Visit note: beginner's camera drone for an online brand

The customer sells gadgets on its own web shop and wants a foldable camera quadcopter for first-time flyers, 100,000 a year. It goes out by parcel, and most returns in this class are for broken arms, broken propellers and motors that died early.

What they need:

- Folded, not counting the propeller blades: at most 135 mm wide, 145 mm long and 90 mm high, to fit their carton.
- Take-off mass at most 200 g. It carries nothing but its own cameras.
- 10 minutes of gentle flight on a charge, and 150 such flights before anything wears out.
- It unfolds by hand without tools, and the arms stay put in flight.
- Live 720p video to a phone. The pilot aims the view from level to straight down while flying.
- It holds its place indoors without satellite reception.
- It notices obstacles ahead, behind, left and right from about 1 m. The customer must be able to replace the obstacle sensor at home, by hand.
- A broken propeller blade is replaced at home with a small screwdriver.
- The battery comes out by hand. It charges from the 5 V micro-USB lead that the brand already packs, and must pass the UN 38.3 transport tests.
- A switch on the craft stops the motors whatever the software is doing.
- The brand's propeller guards hook over a peg beside each motor, 2.4 mm wide and standing out 1.4 mm.
- It survives a fall of 1 m onto a hard floor when folded.

It is used indoors and outdoors in light wind, dry, at 0 to 40 °C. Users are teenagers and adults who won't read the leaflet, so anything that can be plugged in the wrong way round will be.

# The design

**What the brief turns into**

I budget 150 g. A first tally of the pieces gives 164 g, still to be weighed, so I calculate with 164 g, a weight of 1.61 N. Each rotor must hover on 0.40 N and have plenty in hand. Ten minutes at an average of 20 W takes 3.3 Wh. 150 flights are 25 hours of running. The fall of 1 m is 1.6 J, which has to go into arms and shells and not into the boards.

**Rotors, motors and cell**

| Choice | Taken | Rejected, and why |
|---|---|---|
| Rotor | 108 mm | 76 mm: the same lift needs 108/76 = 1.4 times the power, 28 W, so even the cell's whole 4.4 Wh last only 9 minutes |
| Motor | brushless outrunner, direct drive | brushed with a gear: brushes this small often wear out within some ten hours |
| Supply | one lithium cell, 1.2 Ah, 4.4 Wh | two in series: 5 V would have to be stepped up to charge them |

Hovering takes 3.3 N mm at 8,000 rpm, or 2.8 W a shaft. The motor is rated at 4 N mm and peaks at 8. At about 60 % efficiency four of them draw 18.5 W, or 5 A. Thrust is 0.76 N a rotor at half charge, so 4 × 0.76 / 1.61 = 1.9 times the weight. Full throttle on a full cell draws 16 A; the cell gives 1.2 × 15 = 18 A.

Two blades sit on each motor, each free on its own shouldered screw. They swing out when spun and give way when they hit something. At 12,000 rpm a blade of about 0.5 g, with its centre of mass 24 mm out, pulls with 0.0005 × 0.024 × 1,257² = 19 N. The most loaded section is the root beside the boss, about 4.5 mm², so this pull alone gives 4 MPa. Lift (0.44 N, 33 mm further out) bends the root with 14 N mm, which on about 0.9 mm³ adds some 15 MPa; its fatigue is still to be worked out.

On plain bells both hands of blade would fit every motor, and a blade of the wrong hand pushes down and tips the craft over at take-off. So the motor's maker mills two kinds of bell, with a collar 1.9 mm high round each blade's pivot. On the clockwise motors the collar is 3.1 mm across and enters the blade's foot; on the others it is 3.9 mm wide inside, and the blade's foot enters it. A blade of the wrong hand stands on the collar and holds the screw's head 1.9 + 3.85 = 5.75 mm up, but the screw reaches only 4.0 + 1.6 = 5.6 mm down. A blade turned upside down holds it just as high. For that the head is 3.6 mm across: one of 3.0 mm would sink into the 3.4 mm recess in a clockwise blade's foot and reach the thread.

**Folding four arms past each other**

Open, the motors stand 187 mm apart at the rear, so a rigid frame can't meet the folded width. Each arm is 66 mm from hinge to rotor, and folded arms of that length overlap beside a 128 mm body.

- All arms at one height: the front pod would have to lie beside the rear arm. With the front pod in the same place, that pushes the rear arm out by 8 mm a side and uses up the whole 135 mm.
- Crossed, at two heights: the front arms fold back, higher and further in; the rear arms fold forward under the front pods. A rear arm's top is at 35.5 mm and the front pod's underside at 36.2 mm. The width is 119 mm over the guard pegs.

I take the second. Its price is that the rear arms must be opened first.

**Arms that stay where they are put**

Each arm turns on a hollow post of the lower shell, 6.2 mm thick at the hub's underside. Full thrust bends it with 0.87 N × 66 mm = 57 N mm. Where the post is 6.0 mm outside and 4.0 inside, that is about 3.4 MPa.

A sprung acetal plate under the hub has a bump that drops into a notch at each end. The leaf gives 15 N/mm and is bent 0.25 mm in a notch and 0.7 mm between them. On a 45° flank at 4.9 mm radius, that holds with 15 × 0.25 × 4.9 = 18 N mm before friction. Each notch lies 4° past the arm's stop, so the bump stays on the flank and presses the arm home. Each rotor turns against its arm's opening direction, so its drag (8 N mm at most) also pushes the arm onto the open stop.

**Seeing in four directions**

Sensors spread round the shell can't be replaced at home. I put four infrared emitters and one receiver in a turret that clips into the roof and connects through four shrouded pins. Its eyes are 67.6 and 69.2 mm up, above the roots of the blades, and the front one looks through a gap of 34 mm between the front discs. A rib in the roof stops a turret that is turned the wrong way round 4.8 mm short of its seat.

**Aiming the camera**

A fixed 120° lens that looks level sees at best 60° below it, so the camera must tilt. A 2 g servo turns it through 90° about one axis. The camera and its housing need under 0.2 N mm (3 g at 6 mm); the servo is rated at 7. A second camera in the belly watches the floor to hold position.

**A battery for hasty hands**

The pack slides in from the tail. A tongue in its floor, 19 mm long and 1 mm thick, latches it; a tip travel of 1.8 mm strains its root by 1.5 × 1 × 1.8 / 19² = 0.75 %, and ABS stands about 1 % when bent often. Three 7 A blades a pole carry 21 A. The pack holds its own fuse, protection and micro-USB charger.

**Materials and processes at 100,000 a year**

| Pieces | Material | Process |
|---|---|---|
| Upper shell | PC-ABS, tougher than ABS; it takes the arms' stops | injection moulding |
| Lower shell, tray, button, covers with legs, turret, camera housing, battery case and lid | ABS | injection moulding |
| Arms | PA6-GF30, for stiffness | injection moulding |
| Blades | PA6, which bends before it breaks | injection moulding |
| Detent plates | acetal, springy and slippery | injection moulding |
| Nose lens | clear PC | injection moulding |
| Foam pads | foam | die cutting |
| Five circuit boards | FR4 | etched, placed, reflowed |

Moulding asks for thin, even walls (mostly 1.0 to 1.3 mm) and draft (0.6° on deep walls and in bores, mostly 1° elsewhere). The rear arms' windows lie at the seam, with edges that lean 3° where the mould's halves meet, so they need no slides. The turret base needs two, for its barbs. The shells shrink unequally, so the screws, bosses and posts that join them have 0.5 mm of play.

Motors, servo, cameras, video module, cell, connectors and screws are bought.

**Wires through a hinge, and a quiet board**

Three thin wires run from each motor along the arm's channel, round the hub behind a guard, and free across the shoulder. A cleat on the tray takes the pull off the solder joints. The flight board stands on four silicone grommets to keep vibration from the inertial sensor, and only soft wires reach it from the turret. The roof's plug has five ways and the video module's four, so they can't be swapped.

The power button pulls the controller's reset pin directly, and the drives' supply switch then opens.

**Order of assembly, and service**

Cameras, detent plates, battery plug and tray go into the lower shell from above, then the video module, the flight board and the lens with its lamps. The finished arms drop onto their posts and are soldered. The button and the roof follow, with eight screws from below, then turret, blades and pack. Blades, turret and pack can be changed at home. An arm needs a soldering iron, so that is workshop work.

**Check against the brief**

| Target | Verdict |
|---|---|
| Folded 135 × 145 × 90 mm | met: 119 × 128 × 79 mm |
| 200 g | met on the tally, 164 g; to be weighed. My own 150 g is missed: 14 g must come off, or the budget must rise |
| 10 minutes | met by calculation: 3.3 of 4.4 Wh; to be flown |
| 150 flights | to be tested; the rotors' motors have ball bearings and no brushes, but no seals; the tilt servo has brushes. The cell's maker must show that 3.3 / 4.4 = 75 % of its energy is left after 150 charges, and at 0 °C |
| Unfolds by hand, arms stay put | met by calculation: they open with 15 × 0.7 × 4.9 / 66 = 0.8 N at the motor, before friction. 18 N mm, or 9 if the acetal relaxes by half, hold against 0.87 × sin 1.3° × 66 = 1.3 N mm from a leaning rotor, and drag presses them home |
| View level to straight down, 720p | met for the aim: 90°. The camera gives 720p; the live link to a phone is to be tested |
| Holds place indoors | to be tested |
| Obstacles at 1 m, four ways | four ways met; range to be tested |
| Sensor, blade and battery changed at home | met: the turret's sloped barbs let go at a pull, a blade has one cross-recessed screw, and the pack one latch |
| Micro-USB; UN 38.3 | met: 5 V, 0.5 A socket on the pack's charger; to be tested |
| Switch that stops the motors | met by the circuit; to be tested |
| Guard pegs | met: 2.4 mm wide, 1.4 mm out |
| Fall of 1 m | to be tested |
| Light wind, 0 to 40 °C | to be tested |
| Nothing fits the wrong way round | met: a blade of the wrong hand, or upside down, keeps its screw 5.75 - 5.6 = 0.15 mm off the thread, and the tolerances of blade, collar and screw must together stay below that. The turret is keyed. An upturned pack's slots lie 4 mm below the plug's blades; put in tail first, its lip meets the shell |

Weak spots: a rear arm rocks by about 1.3° in all (0.2 mm over 8.6 mm of hub); if it shakes in flight, the 0.1 mm of play round the post must shrink. The pack charges only outside the craft, and at 0.5 A that takes 1.2 / 0.5 = 2.4 hours at the least.

design.py (build123d, millimetres) builds the pieces and their assembly, and ends with product, the parts list, where each made piece names the folder of its shop programs. Its other words: bodies: what moves as one, the first standing still; joins: how the copies of a body hold; joints: a tree, each at 0 in the pose drawn; stops: copies that meet at the end of a range; cables: drawn only; order: each copy with the way it comes from, and how far; show: about six seconds of the product at work; bends: pressed aside as the other moves; limbs: a latch, tab or flap that bends as part of its piece; yearly: how many are made in a year; spec: the ratings, loads, sizes and flows of such a product; drives: what moves each axis; tools: tool points with their payload; balances: it walks, flies, swims or balances. Part 1 of 3:

FILE: design.py
"""Foldable camera quadcopter with an obstacle turret, arms folded. The tail is at y = 0, the nose toward +y."""

import math
from functools import cache

from build123d import *


SIDES = (-1, 1)
WALL = 1.1  # shells and tray
THIN = 1.0  # turret and ribs
STOUT = 1.3  # ledges and tabs
DRAFT, STEEP, SHUT_OFF = 1.0, 0.6, 3  # usual; on deep walls and in bores; at a window's edge, where the mould's halves meet
PLAY = 0.2  # between mouldings that move
LEAD_IN = 0.3  # chamfer on bores and spigots

# Thread-forming screws: thread, pilot, clearance hole, head's recess, boss
LARGE, LARGE_PILOT, LARGE_CLEAR, LARGE_HEAD, LARGE_BOSS = 1.7, 1.35, 1.9, 3.7, 3.8
SMALL, SMALL_PILOT, SMALL_CLEAR, SMALL_HEAD, SMALL_BOSS = 1.4, 1.1, 1.6, 3.0, 3.2
FILLED_PILOT = 1.2  # for the small one in glass-filled nylon
SHELL_PLAY = 0.5  # round each screw, boss and post that joins the two shells: they shrink unequally over their length

# Fuselage. Outlines are right halves, as (x, y, corner radius)
SEAM, CHINE, BELLY = 32.5, 26.7, 18.3
FLOOR = BELLY + WALL
NOSE = 128
PLAN = [(19.7, 0, 2), (21, 43, 2), (29.6, 48, 2.5), (28, 84, 60), (29.6, 108, 40), (27.6, 122, 6), (13, NOSE, 15)]
CHINE_INSET = 0.5
BELLY_PLAN = [(16.5, 1.1, 2), (17.5, 46, 2), (21.5, 53, 2.5), (24, 84, 60), (26.2, 108, 40), (25.8, 120.6, 4.5), (12.5, 126, 15)]  # forward of the tail
ROOF = [  # y, then (x, z) of the ridge, the valley and the wing's edge
    (-2, (15.1, 42.4), (23, 37.6), (30, 37.2)),
    (20, (15.3, 44.6), (23, 40.0), (30, 39.3)),
    (42, (15.5, 46.7), (22, 41.2), (30, 41.0)),
    (64, (15.7, 49.0), (19.5, 46.0), (30, 44.6)),
    (86, (15.7, 52.0), (19.5, 50.6), (30, 48.5)),
    (108, (14.5, 53.2), (19.5, 52.4), (30, 50.8)),
    (130, (11, 45.5), (17, 44.8), (30, 42.5)),
]
CROWN, CREASE, EAVES, EDGE = 0.3, 1.3, 1.5, 0.8
COVE = 0.55  # inside the shells, where a shoulder's wall meets its face

# Shoulders and arm hinges
REAR_HINGE = (45.2, 12.3)
FRONT_HINGE = (31.5, 99)
REAR_SHOULDER = [(14, 3, 0), (17.8, 3, 0), (20.9, 8.3, 3), (52.7, 3.8, 7), (52.7, 19.0, 7), (21.3, 23.4, 3), (18, 29, 0), (14, 29, 0)]
FRONT_SHOULDER = [(22, 91.5, 0), (39, 91.5, 7.2), (39, 110.4, 3), (22, 118, 0)]  # outer end and front
REAR_TOP = Plane((22, 15, 40.2), x_dir=(1, 0, -0.04), z_dir=(0.04, -0.06, 1))
REAR_UNDER = Plane((22, 15, 24.7), x_dir=(1, 0, -0.05), z_dir=(0.05, 0, 1))
FRONT_TOP, FRONT_UNDER = Plane.XY.offset(46.2), Plane.XY.offset(28.5)
PANEL_INSET, PANEL_DEEP, PANEL_FROM = 2.2, 0.3, 24  # the sunk panel on a rear shoulder
LUG, LUG_D, LUG_LONG = (55, 11.5, 24.9), 3.2, 3.4  # its tip
REAR_SILL, SILL_BLEND, SILL_PAST = 26.4, 1.1, 10  # the lower edge of a rear shoulder's window, its round corners, and the degrees that it reaches past the open stop
PIVOT, PIVOT_PLAY, PIVOT_FOOT, PIVOT_SUNK = 6.2, 0.1, 9.6, 0.8  # the post at the hub's underside; post and bore taper alike, and its tip is sunk in the upper shell
PIVOT_BOSS, PIVOT_BOSS_LONG = 3.4, 5.4  # the upper shell's screw boss, which reaches down into the post
HUB_R, HUB_PLAY = 6.0, 0.35  # a rear hub's drum fills the end of its shoulder
SLEEVE, WIRE_NOTCH, GATE_FLAT = 8.6, 2.5, 0.5  # the hub's core, the wires' groove round it, and a flat in which the gate's mark is sunk
WIRE_GUARD = 0.9  # a wall that keeps the wires on the sleeve; the angle from the arm at which it ends stands with its arm
SOCKET_R = (5.7, 7.6)  # a ring in the upper shell round each rear hub
TAIL_RIBS, TAIL_RIB_FOOT, GUSSET_X, GUSSET_FOOT = (8.5, 22), 38.6, 9.5, 36.6  # carry the rear shoulders across the roof
BUMPER_Y, BUMPER_WIDE, JAMB, JAMB_FROM, WINDOW_R = 85, 3, 1.6, 7, 17  # the front arms' stops, and how far the windows reach
STOP_RIB, JAMB_RIB_AT, STOP_PROUD = (2, 3.5), 9.8, 0.1  # the ribs on bumper and jamb that a front arm lands on
TOUCH = 0.03  # between faces that bear on each other

# Detent plate under each hub: a leaf of 15 N/mm between a ledge and a rest. It is drawn free; the hub bends it 0.25 in a notch and 0.7 between them
PLATE, PLATE_R, PLATE_LONG, PLATE_WIDE = 1.1, 5.7, 19.6, 10
PLATE_PEG_R, PLATE_PEG, PLATE_REST, PLATE_LEDGE = 17.6, 1.8, 3.4, 4.6
PLATE_GAP, PLATE_SAG = 0.3, 0.9  # room over and under it
BUMP_R, BUMP_HIGH, BUMP_LONG, BUMP_TIP, NOTCH_DEEP = 4.9, 1.0, 2.0, 0.6, 0.6
NOTCH_PAST = 4  # degrees beyond each stop, more than the play of plate and hub, so that the flank holds the arm against it

# Arms. Heights are from the floor; x runs from the hinge to the motor
COVER, POD_D, DECK = 1.4, 19.8, 1.4
ARM_ROOT, ARM_TIP, ARM_FLARE = 3.2, 4.2, 30  # half widths, and where the beam begins to widen
ARM_EDGE, ARM_BEND = 1.1, 20
ARMS = {
    "front": dict(hinge=FRONT_HINGE, motor=(40.7, 34), swing=135, sense=1, tail=190, hub=44.2, deck=50, side=1.2, roof=1.3, root=5.6, wire=-45, guard=115, peg=(-70, 4.8),
                  under=[(10, 32.7), (52, 36.2)], top=[(12, 44.2), (50, 45.5)]),
    "rear": dict(hinge=REAR_HINGE, motor=(48.3, 78), swing=130, sense=-1, tail=172, hub=36.5, deck=54, side=1.6, roof=2.0, root=7, wire=-135, guard=135, peg=(90, 1.8),
                 under=[(35, 27.5), (51, 36.4)], top=[(35, 35.5), (54, 47.5)]),
}
WIRE_HOLE, WIRE_HOLE_R = 3.0, 6.9
POD_SCREW_R, POD_SPIGOT, POD_RECESS = 6.1, 1.0, 1.2
COVER_KEYS = (14, 29)  # ribs that centre the cover in the channel
FRONT_LEG, FRONT_LEG_D = (-4.7, -1.4), (5.1, 7.8)  # from the motor's axis; at the foot and at the root
REAR_LEG, REAR_LEG_FOOT, REAR_LEG_LEAN = (-11.5, -1), (2.3, 0.8, 0.7), 2.5  # its foot's place from the motor's axis, the foot's half sizes and corner, and the degrees that it leans in
REAR_LEG_BORE = 14  # it is hollow from this height up
PEG_WIDE, PEG_OUT = 2.4, 1.4  # takes a propeller guard; its direction and height stand with its arm

# 1503 outrunner, from its mounting face
BELL_D, BELL_FROM, MOTOR_HIGH, BELL_WALL, BELL_TOP = 18, 2.0, 8.5, 0.5, 1.7
STATOR_D, STACK, STACK_FROM, TEETH, POLES = 15, 3, 2.8, 9, 12
MOTOR_FOOT_D, MOTOR_FOOT, MOTOR_PCD, MOTOR_SCREW = 15.4, 1.6, 9, 1.6
SHAFT, BEARING_D, BEARING_WIDE, TUBE_D, TUBE_HIGH = 1.5, 4, 2, 5.4, 6.3  # bearing 681X

# Blades
BLADE_PIVOT, BOSS_D, BOSS_HIGH, BLADE_Z = 4.5, 4.9, 5.0, 3.0
PIN_D, PIN_LONG, PIN_HEAD, PIN_HEAD_HIGH, PIN_THREAD = 2.2, 4.0, 3.6, 0.9, 1.6  # shouldered screw; its head is too wide for the recess in a CW blade's foot
BLADE_KEY_HIGH, BLADE_KEYS = 1.9, {"CW": (2.3, 3.1), "CCW": (3.9, 4.8)}  # the bell's collars round the pivots, inside and outside; on a wrong blade the screw ends 0.15 above its thread
BLADE_FLOAT, CAMBER = 0.15, 0.04
BLADE_NOSE, BLADE_TAIL = 0.15, 0.3  # the lands at the leading and the trailing edge, where the mould parts
BLADE_STATIONS = [-1, -0.45, 0.1, 0.6, 0.9, 1]  # along the chord, from tail to nose
BLADE = [  # from the pivot: x, chord, pitch angle, thickness, how far the middle trails, and how far it hangs below the root
    (1.4, 3.0, 22, 1.5, 0, 0), (5, 5.6, 24, 1.3, -0.2, 0), (10, 11.2, 24, 1.1, -0.6, 0), (15, 13.2, 22, 1.0, -0.6, 0.1),
    (22, 13.0, 19, 0.9, -0.1, 0.5), (29, 12.0, 16, 0.8, 0.3, 0.7), (36, 10.6, 14, 0.75, 0.3, 0.7), (42, 9.2, 13, 0.7, -0.1, 0.6),
    (46, 7.8, 12, 0.7, -0.5, 0.4), (48.4, 5.6, 12, 0.7, -0.7, 0.3), (49.5, 2.4, 12, 0.7, -0.8, 0.3),
]
BLADE_SWING = (-139, 133.5)  # from radial, until it meets the other blade
ROTORS = {"front": (50, (-6.5, 15.5)), "rear": (39, (9, 19.5))}  # as they stand on the left: the bell's angle, and each blade's from radial

# Turret
TURRET_Y, NECK_FOOT = 78, 49.2
FLANGE, FLANGE_HIGH, FLANGE_EDGE = (16.2, 12.5, 10), 1.5, 0.5  # half width, half length, corner radius; it sits on the roof like a saddle
ROOF_SLOPE = Plane((0, 0, 51), x_dir=(1, 0, 0), z_dir=(0, -0.137, 1))  # the roof under the flange, about the turret's axis
NAIL_NOTCH, NAIL_NOTCH_FROM, NAIL_NOTCH_HIGH = 8, 12.4, 0.15  # under each wing of the flange, to lift the turret by
HEAD_FLOOR = 58.5
NECK = [(NECK_FOOT, (12.8, 10, 5)), (56.8, (11.2, 8.8, 4.5)), (HEAD_FLOOR - 0.1, (9.6, 7.3, 3.5))]
HEAD = [  # from the head's middle: y, then the corners (x, z) from the floor up
    (0, [(9.8, HEAD_FLOOR), (11.8, 61.5), (12.4, 67), (9.6, 75.3)]),
    (8.6, [(7.4, HEAD_FLOOR + 0.2), (10.8, 61.8), (11.2, 67), (9.1, 74.6)]),
    (11, [(7.6, 61.6), (10, 62.8), (10.4, 67), (8.8, 74.3)]),
]
EYE_Z, SIDE_EYE_Z, EYE_TUBE, EYE_BORE, SIDE_EYE_X, SIDE_EYE_FROM = 67.6, 69.2, 5.0, 3.1, 14.7, 9.5
CHEEK_X, CHEEK_LONG, CHEEK_Z = 12.8, 6, (69.6, 72.8)
KNOB_D, KNOB_TOP = 4.8, 79.4
DIMPLE_X, DIMPLE_D, DIMPLE_DEEP = 3.9, 1.2, 0.4  # in the head's top, on both sides of the knob

WELL_HALF, WELL_LONG, WELL_R, WELL_END, WELL_TOP = 13, 10.25, (4, 8), 43.4, 54
WELL_FLOOR, WELL_WINDOW, CLIP_SLOT_X = WELL_END + WALL, (-5.7, 5.7, -1.8, 5.9), 10.9
WELL_KEY_Y, WELL_KEY_HALF, WELL_KEY_TOP = -3.4, 6, 48.6  # turned the wrong way round, the turret's shroud lands on this rib 4.8 short of its seat
CLIP_X, CLIP_WIDE, CLIP, CLIP_BARB, CLIP_END, CLIP_ROOT = 12.75, 6, 0.9, 0.55, 42.1, 0.45
KEY_Y, KEY_HALF, KEY_END = 9.95, (7.4, 4), 45.5
COLLAR, COLLAR_PLAY = 5.6, 0.05  # half width of the square collar that locates the head on the base
HOOK_OUT, HOOK_LONG, HOOK_Z = 1.4, 3, HEAD_FLOOR + THIN + 0.1  # its two lips hold the head down
HEAD_LAND = (8.6, 9.4)  # on two lands; its gate marks hang free in the windows beside them
HEAD_SCREW, HEAD_SCREW_SEAT, HEAD_BOSS = (5.8, 71.7), 4.8, 3.8
TURRET_BOARD, TURRET_BOARD_Z, BOARD = (9.5, 9.7, 2.5), 63.2, 1.0
LEDGE_X, LEDGE_Y = (3.5, 7.5), 8.4
LED_D, LED_FLANGE, LED_LONG, LEAD, LEAD_PITCH, LEAD_HOLE, LEAD_BACK = 3, 3.8, 5.2, 0.5, 2.54, 0.9, 1.2
EMITTERS = [(0, 8, SIDE_EYE_Z), (90, 6.6, EYE_Z), (180, 8, SIDE_EYE_Z), (270, 6.6, EYE_Z)]  # direction, flange's distance, height
EMITTER_LEAD, KNOB_LONG, KNOB_FLANGE, KNOB_PITCH = 6.4, 8.6, 5.6, 2.0
STACKER_Y, STACKER_PITCH, STACKER_PINS, SOCKET_HIGH, STACKER_IN = 2.9, 2.0, 4, 4.3, 2.6  # 2 mm header
SHROUD_END, SHROUD_WAIST, SHROUD_PLAY, SHROUD_MOUTH = WELL_END + 0.4, WELL_END + SOCKET_HIGH + 1, 0.05, 0.5  # guards the pins, and finds the socket 1.3 before they do
SOCKET_BOARD, SOCKET_BOARD_Y, SOCKET_SCREW = (10, 4.4, 1), 1.9, (7.8, STACKER_Y)  # under the well's floor
SOCKET_WIRES_Y, WIRE_PAD_HOLE = -1, 0.7

PACK_HALF, PACK_UNDER, PACK_TOP, PACK_WALL = 14.25, FLOOR + 0.1, SEAM - 0.2, 1.0
PACK_BACK, PACK_FRONT, PACK_FACE, PACK_SIDE = 0.4, 89.2, 1.2, 1.3  # its length, and its front and side walls
MOUTH_DEEP, MOUTH_LEAN, MOUTH_BLENDS = 23, 4, (0.5, 1.3)  # where the lid steps up from the tail
PACK_NOSE_R, PACK_CHAMFER, LID_CHAMFER = 1.6, 0.8, 0.5  # lead it into the bay
RIDGE, RIDGE_HIGH, MELT = 0.6, 0.35, 0.08  # the energy director on the case's rim, and the layer that it melts into
PACK_RIM, PACK_FLOOR = PACK_TOP - PACK_WALL, PACK_UNDER + PACK_WALL
LIP_TOP, LIP_INSIDE, LIP_EDGE = 23.3, 2, 0.6
TAIL_RIM = LIP_TOP - PACK_WALL
CHIN_UNDER, CHIN_KNEE, CHIN_HALF, CHIN_BACK, CHIN_END = 16.3, 18, 13.5, 0.9, 3.8
BAY_HALF = PACK_HALF + 0.35
RAIL_X, RAIL_TOP, RAIL_LEAD = PACK_HALF + 0.1, FLOOR + 2.4, 16  # the rails open out toward the bay's mouth
SILL_Y, SILL_RAMP = CHIN_END + 0.6, (2, 0.6)  # where the bay's floor begins, and its ramp
LATCH_HALF, LATCH_ROOT, LATCH_TIP, LATCH_SLOT, LATCH_SWING = 10.4, 22, 3, 1, 5.4  # a tongue in the tail's floor, pressed from below
BARB_X, BARB_Y, BARB_LONG, BARB_LAND, BARB_HIGH = (7, 10.2), 7.2, 3.6, 0.6, 1.1  # its two barbs drop into windows in the bay's floor
GRIP_HALF, GRIP_RIBS, GRIP_UNDER = 4.8, (3.8, 6.8, 9.8), 16.7  # its ribs stand out through a notch in that floor
CELL, CELL_Y, CELL_PAD, CELL_PAD_Y, CELL_PAD_HIGH = (25, 46, 9.8), 25.2, (10, 15, 2), 43.5, 1.5
THERMISTOR, THERMISTOR_AT = (1.8, 4, 0.5), (7.4, 65)  # half sizes and thickness; it is taped on the cell
PACK_BOARD, PACK_BOARD_Y, PACK_BOARD_Z, PACK_BOARD_PLAY = (12.7, 7.2, 1), 80.65, 23.7, 0.05  # half sizes and corner
PACK_BOARD_TOP = PACK_BOARD_Z + BOARD
PACK_BOARD_REST, PACK_BOARD_NOTCH = (11.8, 3.5), (4.4, 2.4, 0.6)  # on the pack's board, as are the next three lines; the notch clears the charging socket
CELL_PADS, CELL_HOLE = [(4.4, -5), (10.7, -5)], 1.6
THERMISTOR_PADS, BLADE_TAILS_Y, BLADE_TAIL_HOLE = [(7.5, -5.9), (7.5, -4.3)], 0.3, 1.1
HEADER_X, HEADER_Y, HEADER_PINS, HEADER_HIGH, HEADER_HOLE = 10, 3.9, 3, 2, 0.8  # two 2 mm headers carry the charger under it
CHARGER, CHARGER_BOARD, CHARGE_LAMP, LAMP_WINDOW = (11.4, 4, 1), 0.8, (6.2, -1.6), 1.8  # half sizes and corner, thickness; its lamp looks through the pack's floor
CHARGER_Y, CHARGER_Z = PACK_BOARD_Y + PACK_BOARD[1] - CHARGER[1], PACK_BOARD_Z - HEADER_HIGH - CHARGER_BOARD
USB_NOTCH, USB_SILL = 4.3, 21.2  # micro-USB B, on the charger
PACK_VENTS, PACK_VENT_LONG = (-9, -6, -3, 0, 3), 6  # in the lid, over the transistors

# Battery connector: six blades at 2.5 mm pitch, three to a pole
POLES_PITCH, POLE_COUNT, POWER_HALF, POWER_HIGH, POWER_DEEP = 2.5, 6, 8.25, 6.5, 7
POWER_BLADE, POWER_SLOT, POWER_FUNNEL = (0.6, 5.5, 3.6), (0.64, 6, 4.6), 0.55  # thick, long, high; the springs inside the slots grip both faces of a blade
POWER_Y, POWER_BODY, POWER_TAIL, POWER_EAR, POWER_SCREW_X, POWER_RIB_X = PACK_FRONT + 0.1, 3.6, 2, 1.5, 10.2, 5.8
POWER_TAIL_HIGH, POLE_LINK = 1.6, 0.8  # a bare 20 AWG link is soldered across each pole's three tails on the plug
POWER_Z, POWER_SCREW = PACK_BOARD_TOP + POWER_HIGH / 2, (POWER_SCREW_X, POWER_Y + POWER_BODY / 2)

# Inside the fuselage
SHELL_SCREWS, SHELL_PILOTS, SHELL_CUP, SHELL_SEAT = [(22.5, 17.8), (23.4, 60)], (5.8, 10.2), 5.8, 1.5
BAY_RIBS, TAB_HIGH, TAB_LONG = (30, 53, 83), 1.5, 1.8
VENTS, VENT_X, VENT_WIDE = (70.5, 73.3, 76.1, 78.9), (16.5, 21), 1.4
TRAY_Z = SEAM + 0.2
TRAY_TOP = TRAY_Z + WALL
TRAY = [(15.8, 1.8, 1), (15.8, 60, 1), (20.6, 63.5, 1), (20.6, 80, 1), (16.5, 84, 1), (16.5, 101, 1), (23, 105.5, 1), (23, 121.6, 2), (9, 125.3, 4)]
TRAY_WINDOWS = [(-9, 9, 28, 40.5), (-4.5, 4.5, 48, 66), (-9, 9, 70, 84), (-10.6, 10.6, 88.6, 100), (-16.5, -11.5, 109, 118)]
TRAY_SCREWS, SERVO_SCREW, TRAY_PEGS = [(18.4, 66), (8.6, 102.4)], (19.2, 120.4), (12.5, 8.5)
CLEAT, CLEAT_HIGH, CLEAT_PITCH, CLEAT_WAVE = 2, 3.2, 3.4, 0.35  # three posts, through which a motor's wires are woven
CLEATS = {"front": (19.8, 111), "rear": (13.4, 29)}
VIDEO_Y, VIDEO, VIDEO_SCREW_Y, VIDEO_BOARD, VIDEO_SOCKET_X = 26, (8, 20, 1.5), 17.9, 0.8, 5  # in the tail, away from the sensors
VIDEO_Z = TRAY_TOP + 2.4
FLIGHT_BOARD, FLIGHT_Y, FLIGHT_Z = (17, 29, 2), 79, 37
FLIGHT_TOP = FLIGHT_Z + BOARD
FLIGHT_HOLE, FLIGHT_HOLES = 3.0, [(x * 13.5, y * 25) for x in SIDES for y in SIDES]
GROMMET_D, GROMMET_LIP, GROMMET_BORE, GROMMET_SQUEEZE = 4.6, 1.2, 2.0, 0.3
BOARD_SHOULDER, BOARD_THREAD, BOARD_HEAD = BOARD + 2 * GROMMET_LIP - GROMMET_SQUEEZE, 3, (4, 0.8)
POST_TOP = FLIGHT_Z - GROMMET_LIP + GROMMET_SQUEEZE / 2
PHASE_X, PHASE_Y, PHASE_HOLE = 15.4, (10.5, 15, 19.5), 0.8  # on the flight board, as are the next five lines
SUPPLY_PAD, SUPPLY_HOLE = (2.1, 9.6), 1.5
SERVO_SOCKET, VIDEO_SOCKET, LAMP_SOCKET, ROOF_SOCKET = (13.6, 0), (-13.6, 0), (7, 25.6), (-0.5, 4.4)
ROOF_WAYS = 5  # one stays empty, so that this plug and the video module's can't be swapped
BAROMETER, FOAM, FOAM_HIGH = (8, -4.6), (2.5, 2.5, 0.5), 3
AERIAL_PAD, AERIAL_LONG, AERIAL_X = (8.6, -27), 31, 10.2
PLUG_PITCH, PLUG_HIGH, PLUG_BACK, PLUG_MOUTH, PLUG_OUT, PLUG_GRIP = 1.0, 2.9, 1.7, 2.6, 4.6, 0.02  # JST SH

# Nose: button, lamps and cameras
BUTTON_Y, BUTTON_D, BUTTON_TOP, BUTTON_GUIDE, BUTTON_FLANGE = 102, 7.6, 54, 50.2, 9.4
BUTTON_FOOT = BUTTON_GUIDE - 2 * PLAY - THIN  # its flange keeps it under the guide
SWITCH_TRAVEL, BUTTON_PLAY, BUTTON_GRIP, BUTTON_PRESS = 0.25, 0.6, 3, 0.04  # the button is pressed onto the plunger, and floats in the roof
LENS_HALF, LENS_TOP, LENS_RIM, LENS_THICK = 16.5, 40.2, 1.5, 2.3
LAMP, LAMP_Y, LAMP_CUP, LENS_STAY_X = (11, 36.8), 121.1, 5.2, 4.5
TILT_Y, TILT_Z, TILT = 114, 24.6, 90
HOUSING_HALF, HOUSING_HIGH, HOUSING_FRONT, HOUSING_BACK, HOUSING_R = 8.4, 6.5, 11.5, 5.4, (2, 3.8)
TRUNNION, TRUNNION_X, TRUNNION_BORE, HOUSING_SCREW, HOUSING_SEAT = 5.6, 10.1, 2.6, (5.85, 3.3), 1.8
NOTCH_HALF, NOTCH_Y = 8.95, 106.5
CAMERA, CAMERA_DEEP, BARREL, BARREL_LONG, BARREL_SUNK = 8, 3.5, 6, 4.1, 0.4
BELLY_CAMERA_Y, CAMERA_KEY, CAMERA_KEY_AT, CAMERA_PLAY = 99, 2, 2.6, 0.05  # ribs that stand beside a camera's square body
SERVO_X, SERVO_CASE, SERVO_AXIS, SERVO_EAR, SERVO_EAR_AT = 11.3, (13, 16, 8), 4, 2.3, 2.4  # 2 g servo
SPLINE, SPLINE_FLATS, SPLINE_IN, CLAMP_SLIT = 3.5, 2.7, 7.6, 0.2
SERVO_BED, SERVO_PLAY, SERVO_NIP = 3, 0.05, 0.04  # its ribs from each end; the tray is screwed down onto it

# Tactile switch 6 x 6 x 9.5, surface mount
TACT_SWITCH_W = 6  # body, both ways
TACT_SWITCH_H = 9.5  # height of the button's top over the board
TACT_SWITCH_HB = 3.5  # height of the body over the board
TACT_SWITCH_BUTTON = 3.5  # button diameter
TACT_SWITCH_RIM = 9.5  # height of the button's round part; below H if a square head for a cap stands on it
TACT_SWITCH_SQ = 0.0  # side of the square head, 0 if none
TACT_SWITCH_PX = 8  # terminals apart along x, middle of hole or pad
TACT_SWITCH_PY = 4.5  # terminals apart along y
TACT_SWITCH_LEG = 0.7  # terminal width
TACT_SWITCH_PIN = 0  # terminal length below the board's top, 0 for surface mount
TACT_SWITCH_SPAN = 9  # width over the terminals

# Wires
PHASE_WIRE, SUPPLY_WIRE, SIGNAL_WIRE, COAX, FLEX = 0.7, 1.4, 0.6, 1.1, 0.3
WIRE_STEP, WIRE_HIGH, WIRE_LOW, WIRE_WRAP = 0.75, 2.0, 1.25, SLEEVE / 2 + 0.4
TAIL_WIRES, VIDEO_WIRES, SERVO_WIRES, VIDEO_TOP = 18, 20, 21.5, VIDEO_Z + VIDEO_BOARD + 0.6
SUPPLY_LOOP, SUPPLY_BEND, ROOF_LOOP_Y = 80, 4.4, 54  # the loops that let the flight board and the upper shell be lifted aside
WIRE_RUN = {"front": (45, 28), "rear": (47, 41, 29)}  # where they lie in the channel


def polar(r, angle, centre=(0, 0)):
    return centre[0] + r * math.cos(math.radians(angle)), centre[1] + r * math.sin(math.radians(angle))


def lean(high, draft=DRAFT):
    return abs(high) * math.tan(math.radians(draft))


def both_sides(half):
    """A closed outline from its right half."""
    return [*half, *((-p[0], *p[1:]) for p in reversed(half))]


def oblong(x0, x1, y0, y1, r=0):
    return [(x0, y0, r), (x1, y0, r), (x1, y1, r), (x0, y1, r)]


def corners(points):
    """Each corner of an outline, with the ways to its neighbours and its radius."""
    spots = [Vector(*p[:2]) for p in points]
    for k, here in enumerate(spots):
        yield here, (spots[k - 1] - here).normalized(), (spots[(k + 1) % len(spots)] - here).normalized(), (*points[k], 0)[2]


def inset(points, by):
    """An anticlockwise outline with every side moved inward."""
    moved = []
    for here, back, on, r in corners(points):
        left, right = Vector(back.Y, -back.X), Vector(-on.Y, on.X)
        spot = here + (left + right) * (by / (1 + left.dot(right)))
        moved.append((spot.X, spot.Y, r and max(r - math.copysign(1, on.cross(back).Z) * by, 0.3)))
    return moved


def outline(points, plane=Plane.XY, at=0):
    """A sketch of straight sides and round corners, on a plane's offset."""
    runs, edges = [], []
    for here, back, on, r in corners(points):
        half = math.radians(back.get_angle(on)) / 2
        reach = r / math.tan(half)
        runs.append((here + back * reach, here + (back + on).normalized() * (r / math.sin(half) - r), here + on * reach))
    for run, following in zip(runs, runs[1:] + runs[:1]):
        if (run[0] - run[2]).length > 1e-6:
            edges.append(Edge.make_three_point_arc(*run))
        edges.append(Edge.make_line(run[2], following[0]))
    return plane.offset(at) * Face(Wire(edges))


def pad(points, start, end, draft=DRAFT, mode=Mode.ADD, plane=Plane.XY):
    """Extrudes an outline from start to end; it narrows by the draft on its way."""
    if draft:
        return loft([outline(points, plane, start), outline(inset(points, lean(end - start, draft)), plane, end)], ruled=True, mode=mode)
    return extrude(outline(points, plane, start), abs(end - start), dir=plane.z_dir * math.copysign(1, end - start), mode=mode)


def bosses(spots, d, start, end, draft=DRAFT, mode=Mode.ADD, plane=Plane.XY):
    """Round bosses, d across at start and narrower by the draft at end."""
    high, way = abs(end - start), plane.z_dir * math.copysign(1, end - start)
    feet = [Plane(plane.from_local_coords((*spot, start)), x_dir=plane.x_dir, z_dir=way) for spot in spots]
    return add([Solid.make_cone(d / 2, d / 2 - lean(high, draft), high, foot) if draft else Solid.make_cylinder(d / 2, high, foot) for foot in feet], mode=mode)


def holes(spots, d, start, end, draft=0, plane=Plane.XY):
    return bosses(spots, d, start, end, draft, Mode.SUBTRACT, plane)


def bores(spots, d, mouth, end, draft=STEEP, plane=Plane.XY):
    """Holes with a lead-in."""
    holes(spots, d, mouth, end, draft, plane)
    holes(spots, d + 2 * LEAD_IN, mouth, mouth + math.copysign(1.2 * LEAD_IN, end - mouth), 45, plane)


def spigots(spots, d, root, tip):
    """Posts with a lead-in."""
    edge = tip - math.copysign(LEAD_IN, tip - root)
    bosses(spots, d, root, edge, STEEP)
    bosses(spots, d - 2 * lean(edge - root, STEEP), edge, tip, 45)


def pair(spot):
    return [(side * spot[0], spot[1]) for side in SIDES]


def mirrored(shape, plane=Plane.YZ):
    with BuildPart() as other:
        mirror(shape, plane)
    return other.part


ALONG_X = Plane.YZ  # sketches in (y, z), offsets in x
ALONG_Y = Plane((0, 0, 0), x_dir=(1, 0, 0), z_dir=(0, -1, 0))  # sketches in (x, z), offsets in -y


# Skins: the outer bodies, and with a wall the rooms inside them


def roof_section(y, ridge, valley, edge, wall):
    """One spline across the roof: flat facets that meet in soft creases."""
    brim = (edge[0] + 4, edge[1] + 4 * (edge[1] - valley[1]) / (edge[0] - valley[0]))
    half = [(brim[0], SEAM - 5), brim, valley, ridge]
    line = inset([*half, (0, ridge[1] + CROWN), *((-x, z) for x, z in reversed(half))], wall)
    poles = []
    for here, back, on, _ in list(corners(line))[1:-1]:
        poles += [here + back * CREASE, here, here + on * CREASE] if abs(here.X) > 1 else [here]
    poles = [Vector(p.X, y, p.Y) for p in poles[1:-1]]
    spans = len(poles) - 3
    top = Edge.make_bspline(poles, [0] * 3 + list(range(spans + 1)) + [spans] * 3, 3)
    foot = [poles[-1], (poles[-1].X, y, SEAM - 5), (poles[0].X, y, SEAM - 5), poles[0]]
    return Face(Wire([top, *(Edge.make_line(a, b) for a, b in zip(foot, foot[1:]))]))


@cache
def roof(wall=0):
    with BuildPart() as body:
        loft([roof_section(*row, wall * (1.15 if row[0] > NOSE else 1)) for row in ROOF])
    return body.part


def rim(part, level):
    """The edges where the upright sides of a body meet its top."""
    top = [f for f in part.faces() if f.normal_at().Z > 0.5 and f.center().Z > level]
    return max(top, key=lambda f: f.area).outer_wire().edges()


@cache
def shoulder(kind, way, wall=0):
    """The right shoulder above (way 1) or below (-1) the seam."""
    plan, top, under = {"rear": (REAR_SHOULDER, REAR_TOP, REAR_UNDER), "front": (FRONT_SHOULDER, FRONT_TOP, FRONT_UNDER)}[kind]
    sunk = PANEL_DEEP if (kind, way) == ("rear", 1) else 0
    with BuildPart() as body:
        pad(inset(plan, wall), SEAM - way * wall, SEAM + way * 16, 1.5)
        if way > 0:
            split(bisect_by=top.offset(-wall - sunk * bool(wall)), keep=Keep.BOTTOM)
        else:
            split(bisect_by=under.offset(wall * (STOUT / WALL if kind == "front" else 1)), keep=Keep.TOP)
        if wall in (0, WALL):
            face = body.faces().sort_by(Axis.Z)[-1 if way > 0 else 0]
            fillet([e for e in face.edges() if e.center().X > plan[1 if kind == "rear" else 0][0] + 0.5 + wall], COVE if wall else EDGE)
        if sunk and not wall:
            with BuildPart(mode=Mode.SUBTRACT):
                pad(inset(plan, PANEL_INSET), SEAM, SEAM + 16, 0)
                split(bisect_by=top.offset(-sunk), keep=Keep.TOP)
                split(bisect_by=Plane.YZ.offset(PANEL_FROM), keep=Keep.TOP)
    return body.part


def with_shoulders(way, wall):
    for kind in ARMS:
        add([shoulder(kind, way, wall), mirrored(shoulder(kind, way, wall))])


@cache
def upper_skin(wall=0):
    with BuildPart() as body:
        pad(inset(both_sides(PLAN), wall), SEAM - wall, SEAM + 26)
        add(roof(wall), mode=Mode.INTERSECT)
        fillet(rim(body.part, SEAM), EAVES - wall)
        with_shoulders(1, wall)
    return body.part


@cache
def lower_skin(wall=0):
    plan, slant = both_sides(PLAN), 1.12
    with BuildPart() as body:
        levels = [(inset(plan, wall), SEAM + wall), (inset(plan, CHINE_INSET + wall * slant), CHINE + wall / 4), (inset(both_sides(BELLY_PLAN), wall * 0.7), BELLY + wall)]
        loft([outline(points, at=z) for points, z in levels], ruled=True)
        with_shoulders(-1, wall)
    return body.part


def reach(kind):
    return math.dist(ARMS[kind]["hinge"], ARMS[kind]["motor"])


def heading(kind):
    """Where the folded right arm points."""
    (x0, y0), (x1, y1) = ARMS[kind]["hinge"], ARMS[kind]["motor"]
    return math.degrees(math.atan2(y1 - y0, x1 - x0))


def arm_under(kind):
    return ARMS[kind]["under"][0][1]


def under_pod(kind):
    return ARMS[kind]["under"][1][1]


def arm_top(kind):
    return ARMS[kind]["top"][0][1]


@cache
def above(kind, line, lift=0):
    """All that lies above an arm's "under" or "top" line."""
    (x0, z0), (x1, z1) = ARMS[kind][line]
    with BuildPart() as room:
        pad(inset([(-20, z0), (x0, z0, ARM_BEND), (x1, z1, ARM_BEND), (95, z1), (95, 80), (-20, 80)], lift), -25, 25, 0, plane=ALONG_Y)
    return room.part


def beam_plan(kind, wall=0):
    half = [(-wall * 2, ARM_ROOT), (ARM_FLARE, ARM_ROOT, 100), (reach(kind) - 4, ARM_TIP)]
    return inset([(p[0], -p[1], *p[2:]) for p in half] + half[::-1], wall)


@cache
def arm_skin(kind, walls=0):
    """Beam and pod of an arm with its cover, or the room so many walls inside them. The arm opens toward +y."""
    under, motor, wall = arm_under(kind), [(reach(kind), 0)], walls * ARMS[kind]["side"]
    with BuildPart() as body:
        pad(beam_plan(kind, wall), under + COVER - 2, under + 26, STEEP)
        add(above(kind, "top", -walls * ARMS[kind]["roof"]), mode=Mode.SUBTRACT)
        if not wall:
            sides = [e for e in body.edges() if e.center().Z > arm_top(kind) - 0.1 and abs((e @ 1 - e @ 0).X) > 0.01]
            fillet(sides, ARM_EDGE)
        with BuildPart() as pod:
            bosses(motor, POD_D - 2 * walls * WALL, under_pod(kind) - 4, ARMS[kind]["deck"] - walls * DECK, STEEP)
            if not wall:
                fillet(pod.edges().sort_by(Axis.Z)[-1], 0.5)
    return body.part


def blade_section(x, chord, pitch, thick, trail, droop, skirt=0):
    """A cambered aerofoil, round at its nose and thickest at a third, leading toward +y; with a skirt, all that lies under its middle line."""
    def spot(t, side):
        aft = (1 - t) / 2
        if aft < 1 / 3:
            deep = BLADE_NOSE + (thick - BLADE_NOSE) * math.sqrt(1 - (1 - 3 * aft) ** 2)
        else:
            deep = thick - (thick - BLADE_TAIL) * (1.5 * aft - 0.5) ** 4
        u, v = t * chord / 2, CAMBER * chord * (0.5 - t * t) + side * deep / 2
        return Vector(x, u * math.cos(math.radians(pitch)) - trail, BLADE_Z - droop + u * math.sin(math.radians(pitch)) + v)

    def arc(side):
        stations = BLADE_STATIONS if side else [-1, 0, 1]
        return Edge.make_spline([spot(t, side) for t in stations], parameters=list(range(len(stations))))

    if skirt:
        ends = [spot(1, 0), spot(1, 0) + Vector(0, skirt, 0), Vector(x, skirt * 1.5, -skirt), Vector(x, -skirt * 1.5, -skirt), spot(-1, 0) - Vector(0, skirt, 0), spot(-1, 0)]
        return Face(Wire([arc(0), *(Edge.make_line(a, b) for a, b in zip(ends, ends[1:]))]))
    return Face(Wire([arc(1), Edge.make_line(spot(1, 1), spot(1, -1)), arc(-1), Edge.make_line(spot(-1, -1), spot(-1, 1))]))


def rounded_box(half_wide, half_long, r):
    return oblong(-half_wide, half_wide, -half_long, half_long, r)


@cache
def head_skin(wall=0):
    """The rear half of the turret's head, about the turret's axis."""
    with BuildPart() as body:
        rows = [(-wall, HEAD[0][1], wall), (HEAD[1][0] - wall / 2, HEAD[1][1], wall), (HEAD[2][0] - wall, HEAD[2][1], wall * 0.75)]
        loft([outline(inset(both_sides([(x, z, 1.2) for x, z in half]), by), ALONG_Y, y) for y, half, by in rows], ruled=True)
    return body.part


# Fuselage


def flank(kind, z):
    """Half the width of an arm's root."""
    return ARM_ROOT - (z - (arm_under(kind) + COVER - 2)) * math.tan(math.radians(STEEP))


def windows(kind, start, end, half, mode, draft=SHUT_OFF, blend=0, past=0):
    """The windows in which a pair of arms swings; their ends are the stops."""
    hinge, swing = ARMS[kind]["hinge"], ARMS[kind]["swing"] + past
    first = min(heading(kind), heading(kind) + ARMS[kind]["sense"] * swing)
    one, other = polar(half + TOUCH, first - 90, hinge), polar(half + TOUCH, first + swing + 90, hinge)
    right = [one, polar(WINDOW_R, first, one), *(polar(WINDOW_R, first + swing * k / 3, hinge) for k in (1, 2)), polar(WINDOW_R, first + swing, other), other]
    for points in both_hands(right):
        with BuildPart(mode=Mode.PRIVATE) as window:
            pad(points, start, end, draft)
            if blend:
                fillet(window.edges().group_by(Axis.Z)[0], blend)
        add(window.part, mode=mode)


def upper_windows(kind, mode, relief=0):
    foot, lintel = SEAM - 1, arm_top(kind) + 0.3
    windows(kind, foot, lintel, flank(kind, lintel) + relief + lean(lintel - foot, SHUT_OFF), mode)


def lens_window(by=0):
    foot = LENS_HALF - by + lean(LENS_TOP - SEAM, SHUT_OFF)
    return both_sides([(foot, SEAM, 0.5 if by else 0), (LENS_HALF - by, LENS_TOP - by, 2.5 - by)])


def upper_openings(mode):
    upper_windows("rear", mode)
    pad(lens_window(), -LAMP_Y, -NOSE - 2, 0, mode, ALONG_Y)


def beside_open_arm(u0, u1, v0, v1):
    """An oblong along the open front right arm, on the side of its stop."""
    opened = heading("front") + ARMS["front"]["swing"]
    return [polar(v, opened + 90, polar(u, opened, FRONT_HINGE)) for u, v, _ in oblong(u0, u1, v0, v1)]


def front_windows():
    """Their ends lean, and a rib stands on each, square to the arm's flank."""
    (narrow, wide), lintel = STOP_RIB, arm_top("front") + 0.3
    windows("front", SEAM - 1, lintel, flank("front", SEAM - 1), Mode.SUBTRACT, STEEP)
    with BuildPart(mode=Mode.SUBTRACT):
        upper_windows("front", Mode.ADD, STOP_PROUD)
        for rib in (oblong(half_width(BUMPER_Y), FRONT_HINGE[0], BUMPER_Y - narrow / 2, BUMPER_Y + narrow / 2),
                    beside_open_arm(JAMB_RIB_AT - wide / 2, JAMB_RIB_AT + wide / 2, ARM_ROOT - 1, ARM_ROOT + JAMB)):
            for points in both_hands(rib):
                pad(points, lintel + 1, SEAM - 2, STEEP, Mode.SUBTRACT)


def about_turret(points):
    return [(x, y + TURRET_Y, r) for x, y, r in points]


def well():
    return both_sides([(WELL_HALF, -WELL_LONG, WELL_R[0]), (WELL_HALF, WELL_LONG, WELL_R[1])])


def turret_socket():
    """The well with its lead-in, and the openings in its floor for the clips and the shroud."""
    with BuildPart() as room:
        pad(rounded_box(FLANGE[0], NOSE, 0), WELL_FLOOR, WELL_TOP, 0)
        for points in both_hands(oblong(CLIP_SLOT_X, FLANGE[0], -CLIP_WIDE / 2 - 0.5, CLIP_WIDE / 2 + 0.5)):
            pad(about_turret(points), WELL_FLOOR, WELL_END, 0)
        pad(about_turret(oblong(*WELL_WINDOW, 0.5)), WELL_FLOOR, WELL_END, 0)
        pad(about_turret(well()), WELL_TOP, WELL_END - 1, STEEP, Mode.INTERSECT)
        pad(inset(well(), -2 * LEAD_IN), 2 * LEAD_IN, -3 * LEAD_IN, 30, plane=Plane(TURRET * ROOF_SLOPE.location))
    return room.part


def socket_screws():
    return [(x, y + TURRET_Y) for x, y in pair(SOCKET_SCREW)]


def shell_screws():
    return [spot for right in SHELL_SCREWS for spot in pair(right)]


def tray_screws():
    return [*(spot for right in TRAY_SCREWS for spot in pair(right)), SERVO_SCREW]


def post_top(kind):
    return ARMS[kind]["hub"] + PIVOT_SUNK


def post_d(kind, z):
    return PIVOT - 2 * (z - arm_under(kind)) * math.tan(math.radians(STEEP))


def post_web(kind):
    """Where the upper shell's boss stands in the post."""
    return post_top(kind) - PIVOT_BOSS_LONG


def stop_backing(top):
    """A ring backs each rear arm's stops, and a jamb and a bulkhead those of the front arms."""
    bosses(pair(REAR_HINGE), 2 * SOCKET_R[1], SEAM, top, -STEEP)
    holes(pair(REAR_HINGE), 2 * SOCKET_R[0], SEAM, top, STEEP)
    for y in TAIL_RIBS:
        pad(oblong(-PANEL_FROM, PANEL_FROM, y - STOUT / 2, y + STOUT / 2), TAIL_RIB_FOOT, top, -STEEP)
        for points in both_hands(oblong(GUSSET_X, PANEL_FROM, y - 1, y + 1)):
            pad(points, GUSSET_FOOT, top, -STEEP)
    for points in both_hands(beside_open_arm(JAMB_FROM, WINDOW_R, ARM_ROOT - 1, ARM_ROOT + JAMB)):
        pad(points, SEAM, top, -STEEP)
    for points in both_hands(oblong(WELL_HALF - 2, FRONT_HINGE[0], BUMPER_Y - STOUT / 2, BUMPER_Y + STOUT / 2)):
        pad(points, WELL_END, top, -STEEP)
    for points in both_hands(oblong(half_width(BUMPER_Y), FRONT_SHOULDER[1][0], FRONT_SHOULDER[1][1], FRONT_SHOULDER[2][1])):
        pad(points, arm_top("front") + 0.3, top, -STEEP)


def make_upper_shell():
    high = SEAM + 26
    with BuildPart() as shell:
        add(upper_skin())
        add(upper_skin(WALL), mode=Mode.SUBTRACT)
        with BuildPart():
            stop_backing(high)
            pad(about_turret(inset(well(), -STOUT)), WELL_TOP, WELL_END, STEEP)
            bosses([(0, BUTTON_Y)], BUTTON_D + BUTTON_PLAY + 2 * WALL, BUTTON_GUIDE, high, -DRAFT)
            bosses(shell_screws(), LARGE_BOSS, SEAM, high, -STEEP)
            bosses(pair(TRAY_PEGS), 2, TRAY_TOP + 0.05, high, -DRAFT)  # hold the tray's tail down
            add(upper_skin(WALL / 2), mode=Mode.INTERSECT)
        for points in both_hands(oblong(half_width(BUMPER_Y) - 0.5, FRONT_HINGE[0], BUMPER_Y - BUMPER_WIDE / 2, BUMPER_Y + BUMPER_WIDE / 2)):
            pad(points, SEAM, arm_top("front"), STEEP)
        upper_openings(Mode.SUBTRACT)
        front_windows()
        holes(pair(REAR_HINGE), 2 * (HUB_R + HUB_PLAY), SEAM, arm_top("rear") + 0.3, STEEP)
        with BuildPart():
            for limb in ARMS.values():  # the hubs' seats
                bosses(pair(limb["hinge"]), SLEEVE + 3 * PLAY, limb["hub"] + TOUCH, high, -DRAFT)
            add(upper_skin(WALL / 2), mode=Mode.INTERSECT)
        for kind, limb in ARMS.items():
            posts, roof_z = pair(limb["hinge"]), post_top(kind) + 0.1
            holes(posts, post_d(kind, limb["hub"]) + SHELL_PLAY, limb["hub"], roof_z, STEEP)
            spigots(posts, PIVOT_BOSS + 2 * lean(PIVOT_BOSS_LONG, STEEP), roof_z, post_web(kind))
            bores(posts, LARGE_PILOT, post_web(kind), post_top(kind))
        add(turret_socket(), mode=Mode.SUBTRACT)
        pad(about_turret(oblong(-WELL_KEY_HALF, WELL_KEY_HALF, WELL_KEY_Y - STOUT / 2, WELL_KEY_Y + STOUT / 2)), WELL_FLOOR, WELL_KEY_TOP)
        bosses(socket_screws(), SMALL_BOSS, WELL_FLOOR, WELL_KEY_TOP)
        bores(socket_screws(), SMALL_PILOT, WELL_END, WELL_KEY_TOP - WALL)
        bores([(0, BUTTON_Y)], BUTTON_D + BUTTON_PLAY, BUTTON_GUIDE, high, -STEEP)
        for spot, deep in zip(SHELL_SCREWS, SHELL_PILOTS):
            bores(pair(spot), LARGE_PILOT, SEAM, SEAM + deep)
    return shell.part


def half_width(y):
    return next(a[0] + (b[0] - a[0]) * (y - a[1]) / (b[1] - a[1]) for a, b in zip(PLAN, PLAN[1:]) if a[1] <= y <= b[1])


def plate_under(kind):
    return arm_under(kind) - PLATE_GAP - PLATE


def hinge_screw_seat(kind):
    return post_web(kind) - STOUT


def camera_notch(grow=0, mode=Mode.SUBTRACT):
    pad(inset(oblong(-NOTCH_HALF, NOTCH_HALF, NOTCH_Y, NOSE + 6, 1), -grow), BELLY - 1, SEAM, STEEP, mode)


def sill_ramp(face, mode):
    """The floor's rear edge is bent down into a ramp: a wedge comes off its upper face, and one goes onto its lower."""
    edge, (long, drop) = SILL_Y - lean(SEAM + 1 - FLOOR, STEEP), SILL_RAMP
    pad([(edge - long / 4, face - 1.25 * drop), (edge + long, face), (edge - long / 4, face)], -RAIL_X, RAIL_X, 0, mode, ALONG_X)


def lower_openings(mode):
    windows("rear", SEAM + 1, REAR_SILL, ARM_ROOT + lean(SEAM + 1 - arm_under("rear"), SHUT_OFF), mode, blend=SILL_BLEND, past=SILL_PAST)
    half = BAY_HALF + lean(1, STEEP)
    pad(oblong(-half, half, -3, SILL_Y), SEAM + 1, BELLY - 1, STEEP, mode)
    sill_ramp(FLOOR, mode)


def latch_openings():
    """A notch in the bay's floor for the latch's ribs, and a window for each of its barbs."""
    pad(oblong(-GRIP_HALF - 2 * PLAY, GRIP_HALF + 2 * PLAY, 0, GRIP_RIBS[-1] + STOUT, 1), BELLY - 1, FLOOR + 1, 0, Mode.SUBTRACT)
    for points in both_hands(oblong(BARB_X[0] - 1.5 * PLAY, BARB_X[1] + 1.5 * PLAY, BARB_Y - PLAY, BARB_Y + BARB_LONG + PLAY)):
        pad(points, BELLY - 1, FLOOR + 1, 0, Mode.SUBTRACT)


def lower_recesses():
    camera_notch()
    holes(shell_screws(), LARGE_HEAD, SEAM - SHELL_SEAT, BELLY - 1, -STEEP)
    holes(tray_screws(), LARGE_CLEAR - 0.1, TRAY_Z - 7.8, BELLY - 1, -STEEP)  # core out the tray's posts
    for kind, limb in ARMS.items():
        holes(pair(limb["hinge"]), LARGE_HEAD, hinge_screw_seat(kind), plate_under(kind) - 3.5, -STEEP)


def servo_span():
    """The servo's case, along y."""
    return TILT_Y + SERVO_AXIS - SERVO_CASE[1], TILT_Y + SERVO_AXIS


def servo_ribs():
    """The servo lies on two ribs, and two on the tray press it down."""
    back, front = servo_span()
    return [oblong(SERVO_X + 1, SERVO_X + SERVO_CASE[0] - 2, y - WALL / 2, y + WALL / 2) for y in (back + SERVO_BED, front - SERVO_BED)]


def bay(low):
    """The plain walls of its mouth, rails that guide the pack, ribs that carry the tray, and the wall that stops the pack and carries its plug."""
    for points in both_hands(oblong(BAY_HALF, BAY_HALF + STOUT, 0, BAY_RIBS[0])):
        pad(points, SEAM, low, -STEEP)
    rail = [(BAY_HALF + 0.4, 0), (PLAN[0][0], 0), (PLAN[0][0], BAY_RIBS[0]), (RAIL_X + STOUT, BAY_RIBS[0]), (RAIL_X + STOUT, PACK_FRONT), (RAIL_X, PACK_FRONT), (RAIL_X, RAIL_LEAD)]
    for points in both_hands(rail):
        pad(points, RAIL_TOP, low, -STEEP)
    for y in BAY_RIBS:
        for points in both_hands(oblong(BAY_HALF + PLAY, 31, y - WALL / 2, y + WALL / 2)):
            pad(points, SEAM, low, -STEEP)
    pad(oblong(-POWER_SCREW_X, POWER_SCREW_X, PACK_FRONT + TOUCH, PACK_FRONT + STOUT), PACK_BOARD_TOP, low, -STEEP)
    bosses(pair(POWER_SCREW), SMALL_BOSS, PACK_BOARD_TOP, low, -STEEP)
    back = POWER_Y + POWER_BODY + 0.05
    for start, top in ((POWER_Y + 0.5, PACK_BOARD_TOP), (back, POWER_Z - 1)):  # two ribs carry the plug, and take the push on it
        for points in both_hands(oblong(POWER_RIB_X, POWER_RIB_X + STOUT, start, back + STOUT)):
            pad(points, top, low, -STEEP)

def make_lower_shell():
    low = BELLY - 1
    with BuildPart() as shell:
        add(lower_skin())
        add(lower_skin(WALL), mode=Mode.SUBTRACT)
        sill_ramp(BELLY, Mode.ADD)
        lower_openings(Mode.SUBTRACT)
        with BuildPart():
            camera_notch(STOUT, Mode.ADD)
            bosses(shell_screws(), SHELL_CUP, SEAM, low, -STEEP)
            bosses(tray_screws(), LARGE_BOSS, TRAY_Z, low, -STEEP)
            for (x, y), wall in (*((spot, NOTCH_Y + 1) for spot in pair(TRAY_SCREWS[1])), (SERVO_SCREW, NOSE)):  # tie the front posts to the walls beside them
                pad(oblong(x - STOUT, x + STOUT, y, wall), TILT_Z + 3, low, -STEEP)
            bay(low)
            for kind, limb in ARMS.items():
                bosses(pair(limb["hinge"]), PIVOT_FOOT, plate_under(kind) - PLATE_SAG, low, -DRAFT)
                for side in SIDES:
                    pad(oblong(-PLATE_R - 3, -PLATE_LEDGE, -2, 2), 0, -4, -STEEP, plane=Plane(plate_place(kind, side)))
                bosses(pair(polar(PLATE_PEG_R, limb["tail"], limb["hinge"])), PLATE_REST, plate_under(kind), low, -STEEP)
            bosses([(0, BELLY_CAMERA_Y)], BARREL + PLAY + 2 * THIN, BELLY + BARREL_SUNK + BARREL_LONG, low, -DRAFT)
            for side in SIDES:  # clock the belly camera
                y = BELLY_CAMERA_Y + side * CAMERA_KEY_AT
                for points in both_hands(oblong(BARREL / 2 - 0.5, CAMERA / 2 + STOUT, y - STOUT / 2, y + STOUT / 2)):
                    pad(points, BELLY + BARREL_SUNK + BARREL_LONG + CAMERA_KEY, low, -STEEP)
            for points in servo_ribs():
                pad(points, TILT_Z - SERVO_CASE[2] / 2, low, 0)
            back, front = servo_span()
            for y0, y1 in ((back - SERVO_EAR - 0.3, back - SERVO_PLAY - 0.05), (front + SERVO_PLAY + 0.05, front + SERVO_EAR + 0.3)):  # posts on both sides of each ear
                for x in (SERVO_X + SERVO_EAR_AT - PLAY - STOUT, SERVO_X + SERVO_EAR_AT + 1 + PLAY):
                    pad(oblong(x, x + STOUT, y0, y1), TILT_Z + 2, low, -STEEP)
            add(lower_skin(WALL / 2), mode=Mode.INTERSECT)
        for kind, limb in ARMS.items():
            posts, root = pair(limb["hinge"]), plate_under(kind) - PLATE_SAG
            spigots(posts, post_d(kind, root), root, post_top(kind))
            bores(posts, PIVOT_BOSS + SHELL_PLAY + 2 * lean(PIVOT_BOSS_LONG, STEEP), post_top(kind), post_web(kind))
            spigots(pair(polar(PLATE_PEG_R, limb["tail"], limb["hinge"])), PLATE_PEG, plate_under(kind), plate_under(kind) + PLATE)
            holes(posts, LARGE + SHELL_PLAY, hinge_screw_seat(kind), post_web(kind))
        for y in BAY_RIBS:  # tabs that locate the upper shell
            x = half_width(y) - WALL - 0.2
            for x0, x1 in ((x - TAB_LONG, x), (-x, TAB_LONG - x)):
                pad(oblong(x0, x1, y - WALL / 2, y + WALL / 2), SEAM, SEAM + TAB_HIGH)
        for side in SIDES:
            r, plane = LUG_D / 2, Plane((side * LUG[0], *LUG[1:]), x_dir=(-side, 0, 0), z_dir=(0, 0, 1))
            lug = [(0, 0), (LUG_LONG, 0), (LUG_LONG, r - 0.45), (LUG_LONG - 0.8, r - 0.45), (LUG_LONG - 1.4, r, 0.5), (0, r, r - 0.2)]
            revolve(outline(lug, plane), Axis(plane.origin, plane.x_dir))
        lower_recesses()
        pad(fork(TRUNNION + PLAY, SEAM + 1), -TRUNNION_X - 0.6, TRUNNION_X + 0.6, 0, Mode.SUBTRACT, ALONG_X)
        latch_openings()
        holes(shell_screws(), LARGE + SHELL_PLAY, low, SEAM)
        bores(tray_screws(), LARGE_PILOT, TRAY_Z, TRAY_Z - 6.3)
        bores(pair(POWER_SCREW), SMALL_PILOT, PACK_BOARD_TOP, FLOOR + 0.1)
        bores([(0, BELLY_CAMERA_Y)], BARREL + PLAY, BELLY + BARREL_SUNK + BARREL_LONG, low)
        camera_pocket(Plane((0, BELLY_CAMERA_Y, BELLY + BARREL_SUNK + BARREL_LONG)))
        with BuildSketch(Plane.XY.offset(low)):
            with Locations(*[spot for y in VENTS for spot in pair((sum(VENT_X) / 2, y))]):
                SlotOverall(VENT_X[1] - VENT_X[0], VENT_WIDE)
        extrude(amount=4, mode=Mode.SUBTRACT)
    return shell.part


def camera_pocket(plane):
    """Room for a camera's square body behind its shoulder, with a lead-in."""
    half = CAMERA / 2 + CAMERA_PLAY
    pad(rounded_box(half, half, 0), 0, CAMERA_KEY, 0, Mode.SUBTRACT, plane)
    pad(rounded_box(half + LEAD_IN, half + LEAD_IN, 0), CAMERA_KEY, CAMERA_KEY - 1.2 * LEAD_IN, 45, Mode.SUBTRACT, plane)


def fork(wide, top):
    """A slot that is open upward, round the tilt axis."""
    r, knee = wide / 2, TILT_Z + LEAD_IN
    half = [(r, TILT_Z - r, r - 0.05), (r + lean(knee - TILT_Z + r, STEEP), knee), (r + lean(top - TILT_Z, SHUT_OFF), top)]
    return [(TILT_Y + y, *rest) for y, *rest in both_sides(half)]


def on_flight_board(spot):
    return spot[0], spot[1] + FLIGHT_Y


def video_screws():
    return [(0, VIDEO_Y + side * VIDEO_SCREW_Y) for side in SIDES]


def cleat(kind, by):
    """The three stations of a cleat on the right, set off to alternate sides of its line."""
    x, y = CLEATS[kind]
    return [(x + (by if k else -by), y + k * CLEAT_PITCH) for k in (-1, 0, 1)]


def make_tray():
    posts = [on_flight_board(spot) for spot in FLIGHT_HOLES]
    with BuildPart() as tray:
        pad(both_sides(TRAY), TRAY_Z, TRAY_TOP, 0)
        for window in TRAY_WINDOWS:
            pad(oblong(*window, 1.5), TRAY_Z, TRAY_TOP, 0, Mode.SUBTRACT)
        bosses(posts, LARGE_BOSS, TRAY_TOP, POST_TOP)
        bosses(video_screws(), SMALL_BOSS, TRAY_TOP, VIDEO_Z)
        spigots([spot for kind in ARMS for right in cleat(kind, (CLEAT + PHASE_WIRE) / 2 - CLEAT_WAVE) for spot in pair(right)], CLEAT, TRAY_TOP, TRAY_TOP + CLEAT_HIGH)
        for side in SIDES:  # close the trunnions' forks, and stay the lens
            x0, x1 = sorted((side * NOTCH_HALF, side * (NOTCH_HALF + STOUT)))
            pad(oblong(x0, x1, TILT_Y - TRUNNION / 2 + 0.1, TILT_Y + TRUNNION / 2 - 0.1), TRAY_Z, TILT_Z + (TRUNNION + PLAY) / 2, STEEP)
            x = side * LENS_STAY_X
            pad(oblong(x - 1.5, x + 1.5, NOSE - LENS_THICK - 1.7, NOSE - LENS_THICK - 0.5), TRAY_TOP, LAMP[1] + 1)
        for points in servo_ribs():
            pad(points, TRAY_Z, TILT_Z + SERVO_CASE[2] / 2 - SERVO_NIP, STEEP)
        holes(posts, SMALL_PILOT, POST_TOP, TRAY_Z)
        bores(video_screws(), SMALL_PILOT, VIDEO_Z, TRAY_Z, 0)
        holes(tray_screws(), LARGE_CLEAR, TRAY_Z, TRAY_TOP)
    return tray.part


def nose(by, mode):
    pad(inset(both_sides(PLAN), by), SEAM - 1, SEAM + 16, DRAFT, mode)


def lamp_bores(mode):
    bosses(pair(LAMP), LED_D + 0.15, -LAMP_Y, -LAMP_Y - LED_LONG - 0.1, STEEP, mode, ALONG_Y)


def make_nose_lens():
    with BuildPart() as lens:
        pad(oblong(-LENS_HALF - LENS_RIM, LENS_HALF + LENS_RIM, SEAM, LENS_TOP + LENS_RIM, 0.5), -LAMP_Y, -NOSE - 1, 0, plane=ALONG_Y)
        nose(WALL + 0.1, Mode.INTERSECT)
        with BuildPart():
            pad(lens_window(0.1), -LAMP_Y, -NOSE - 1, 0, plane=ALONG_Y)
            nose(0, Mode.INTERSECT)
        nose(LENS_THICK, Mode.SUBTRACT)
        bosses(pair(LAMP), LAMP_CUP, -LAMP_Y - 1, -NOSE + 1.9, -DRAFT, plane=ALONG_Y)
        lamp_bores(Mode.SUBTRACT)
    return lens.part


def make_power_button():
    seat, centre = FLIGHT_TOP + TACT_SWITCH_H, [(0, 0)]
    with BuildPart() as button:
        bosses(centre, BUTTON_D, BUTTON_FOOT, BUTTON_TOP, STEEP)
        fillet(button.edges().sort_by(Axis.Z)[-1], 0.5)
        bosses(centre, BUTTON_FLANGE, BUTTON_FOOT, BUTTON_FOOT + THIN, STEEP)
        bosses(centre, TACT_SWITCH_BUTTON + 2 * WALL, BUTTON_FOOT, seat - BUTTON_GRIP, STEEP)
        holes(centre, TACT_SWITCH_BUTTON - 0.8, seat, BUTTON_TOP - WALL, STEEP)
        bores(centre, TACT_SWITCH_BUTTON - BUTTON_PRESS, seat - BUTTON_GRIP, seat, 0)
    return button.part


# Arms


def vee(face, high, tip):
    """A right-angled ridge with a round tip, on a face. A ridge with the bump's tip stands so high."""
    apex = high + BUMP_TIP * (math.sqrt(2) - 1)
    return [(-apex - 0.1, face - 0.1), (apex + 0.1, face - 0.1), (0, face + apex, tip)]
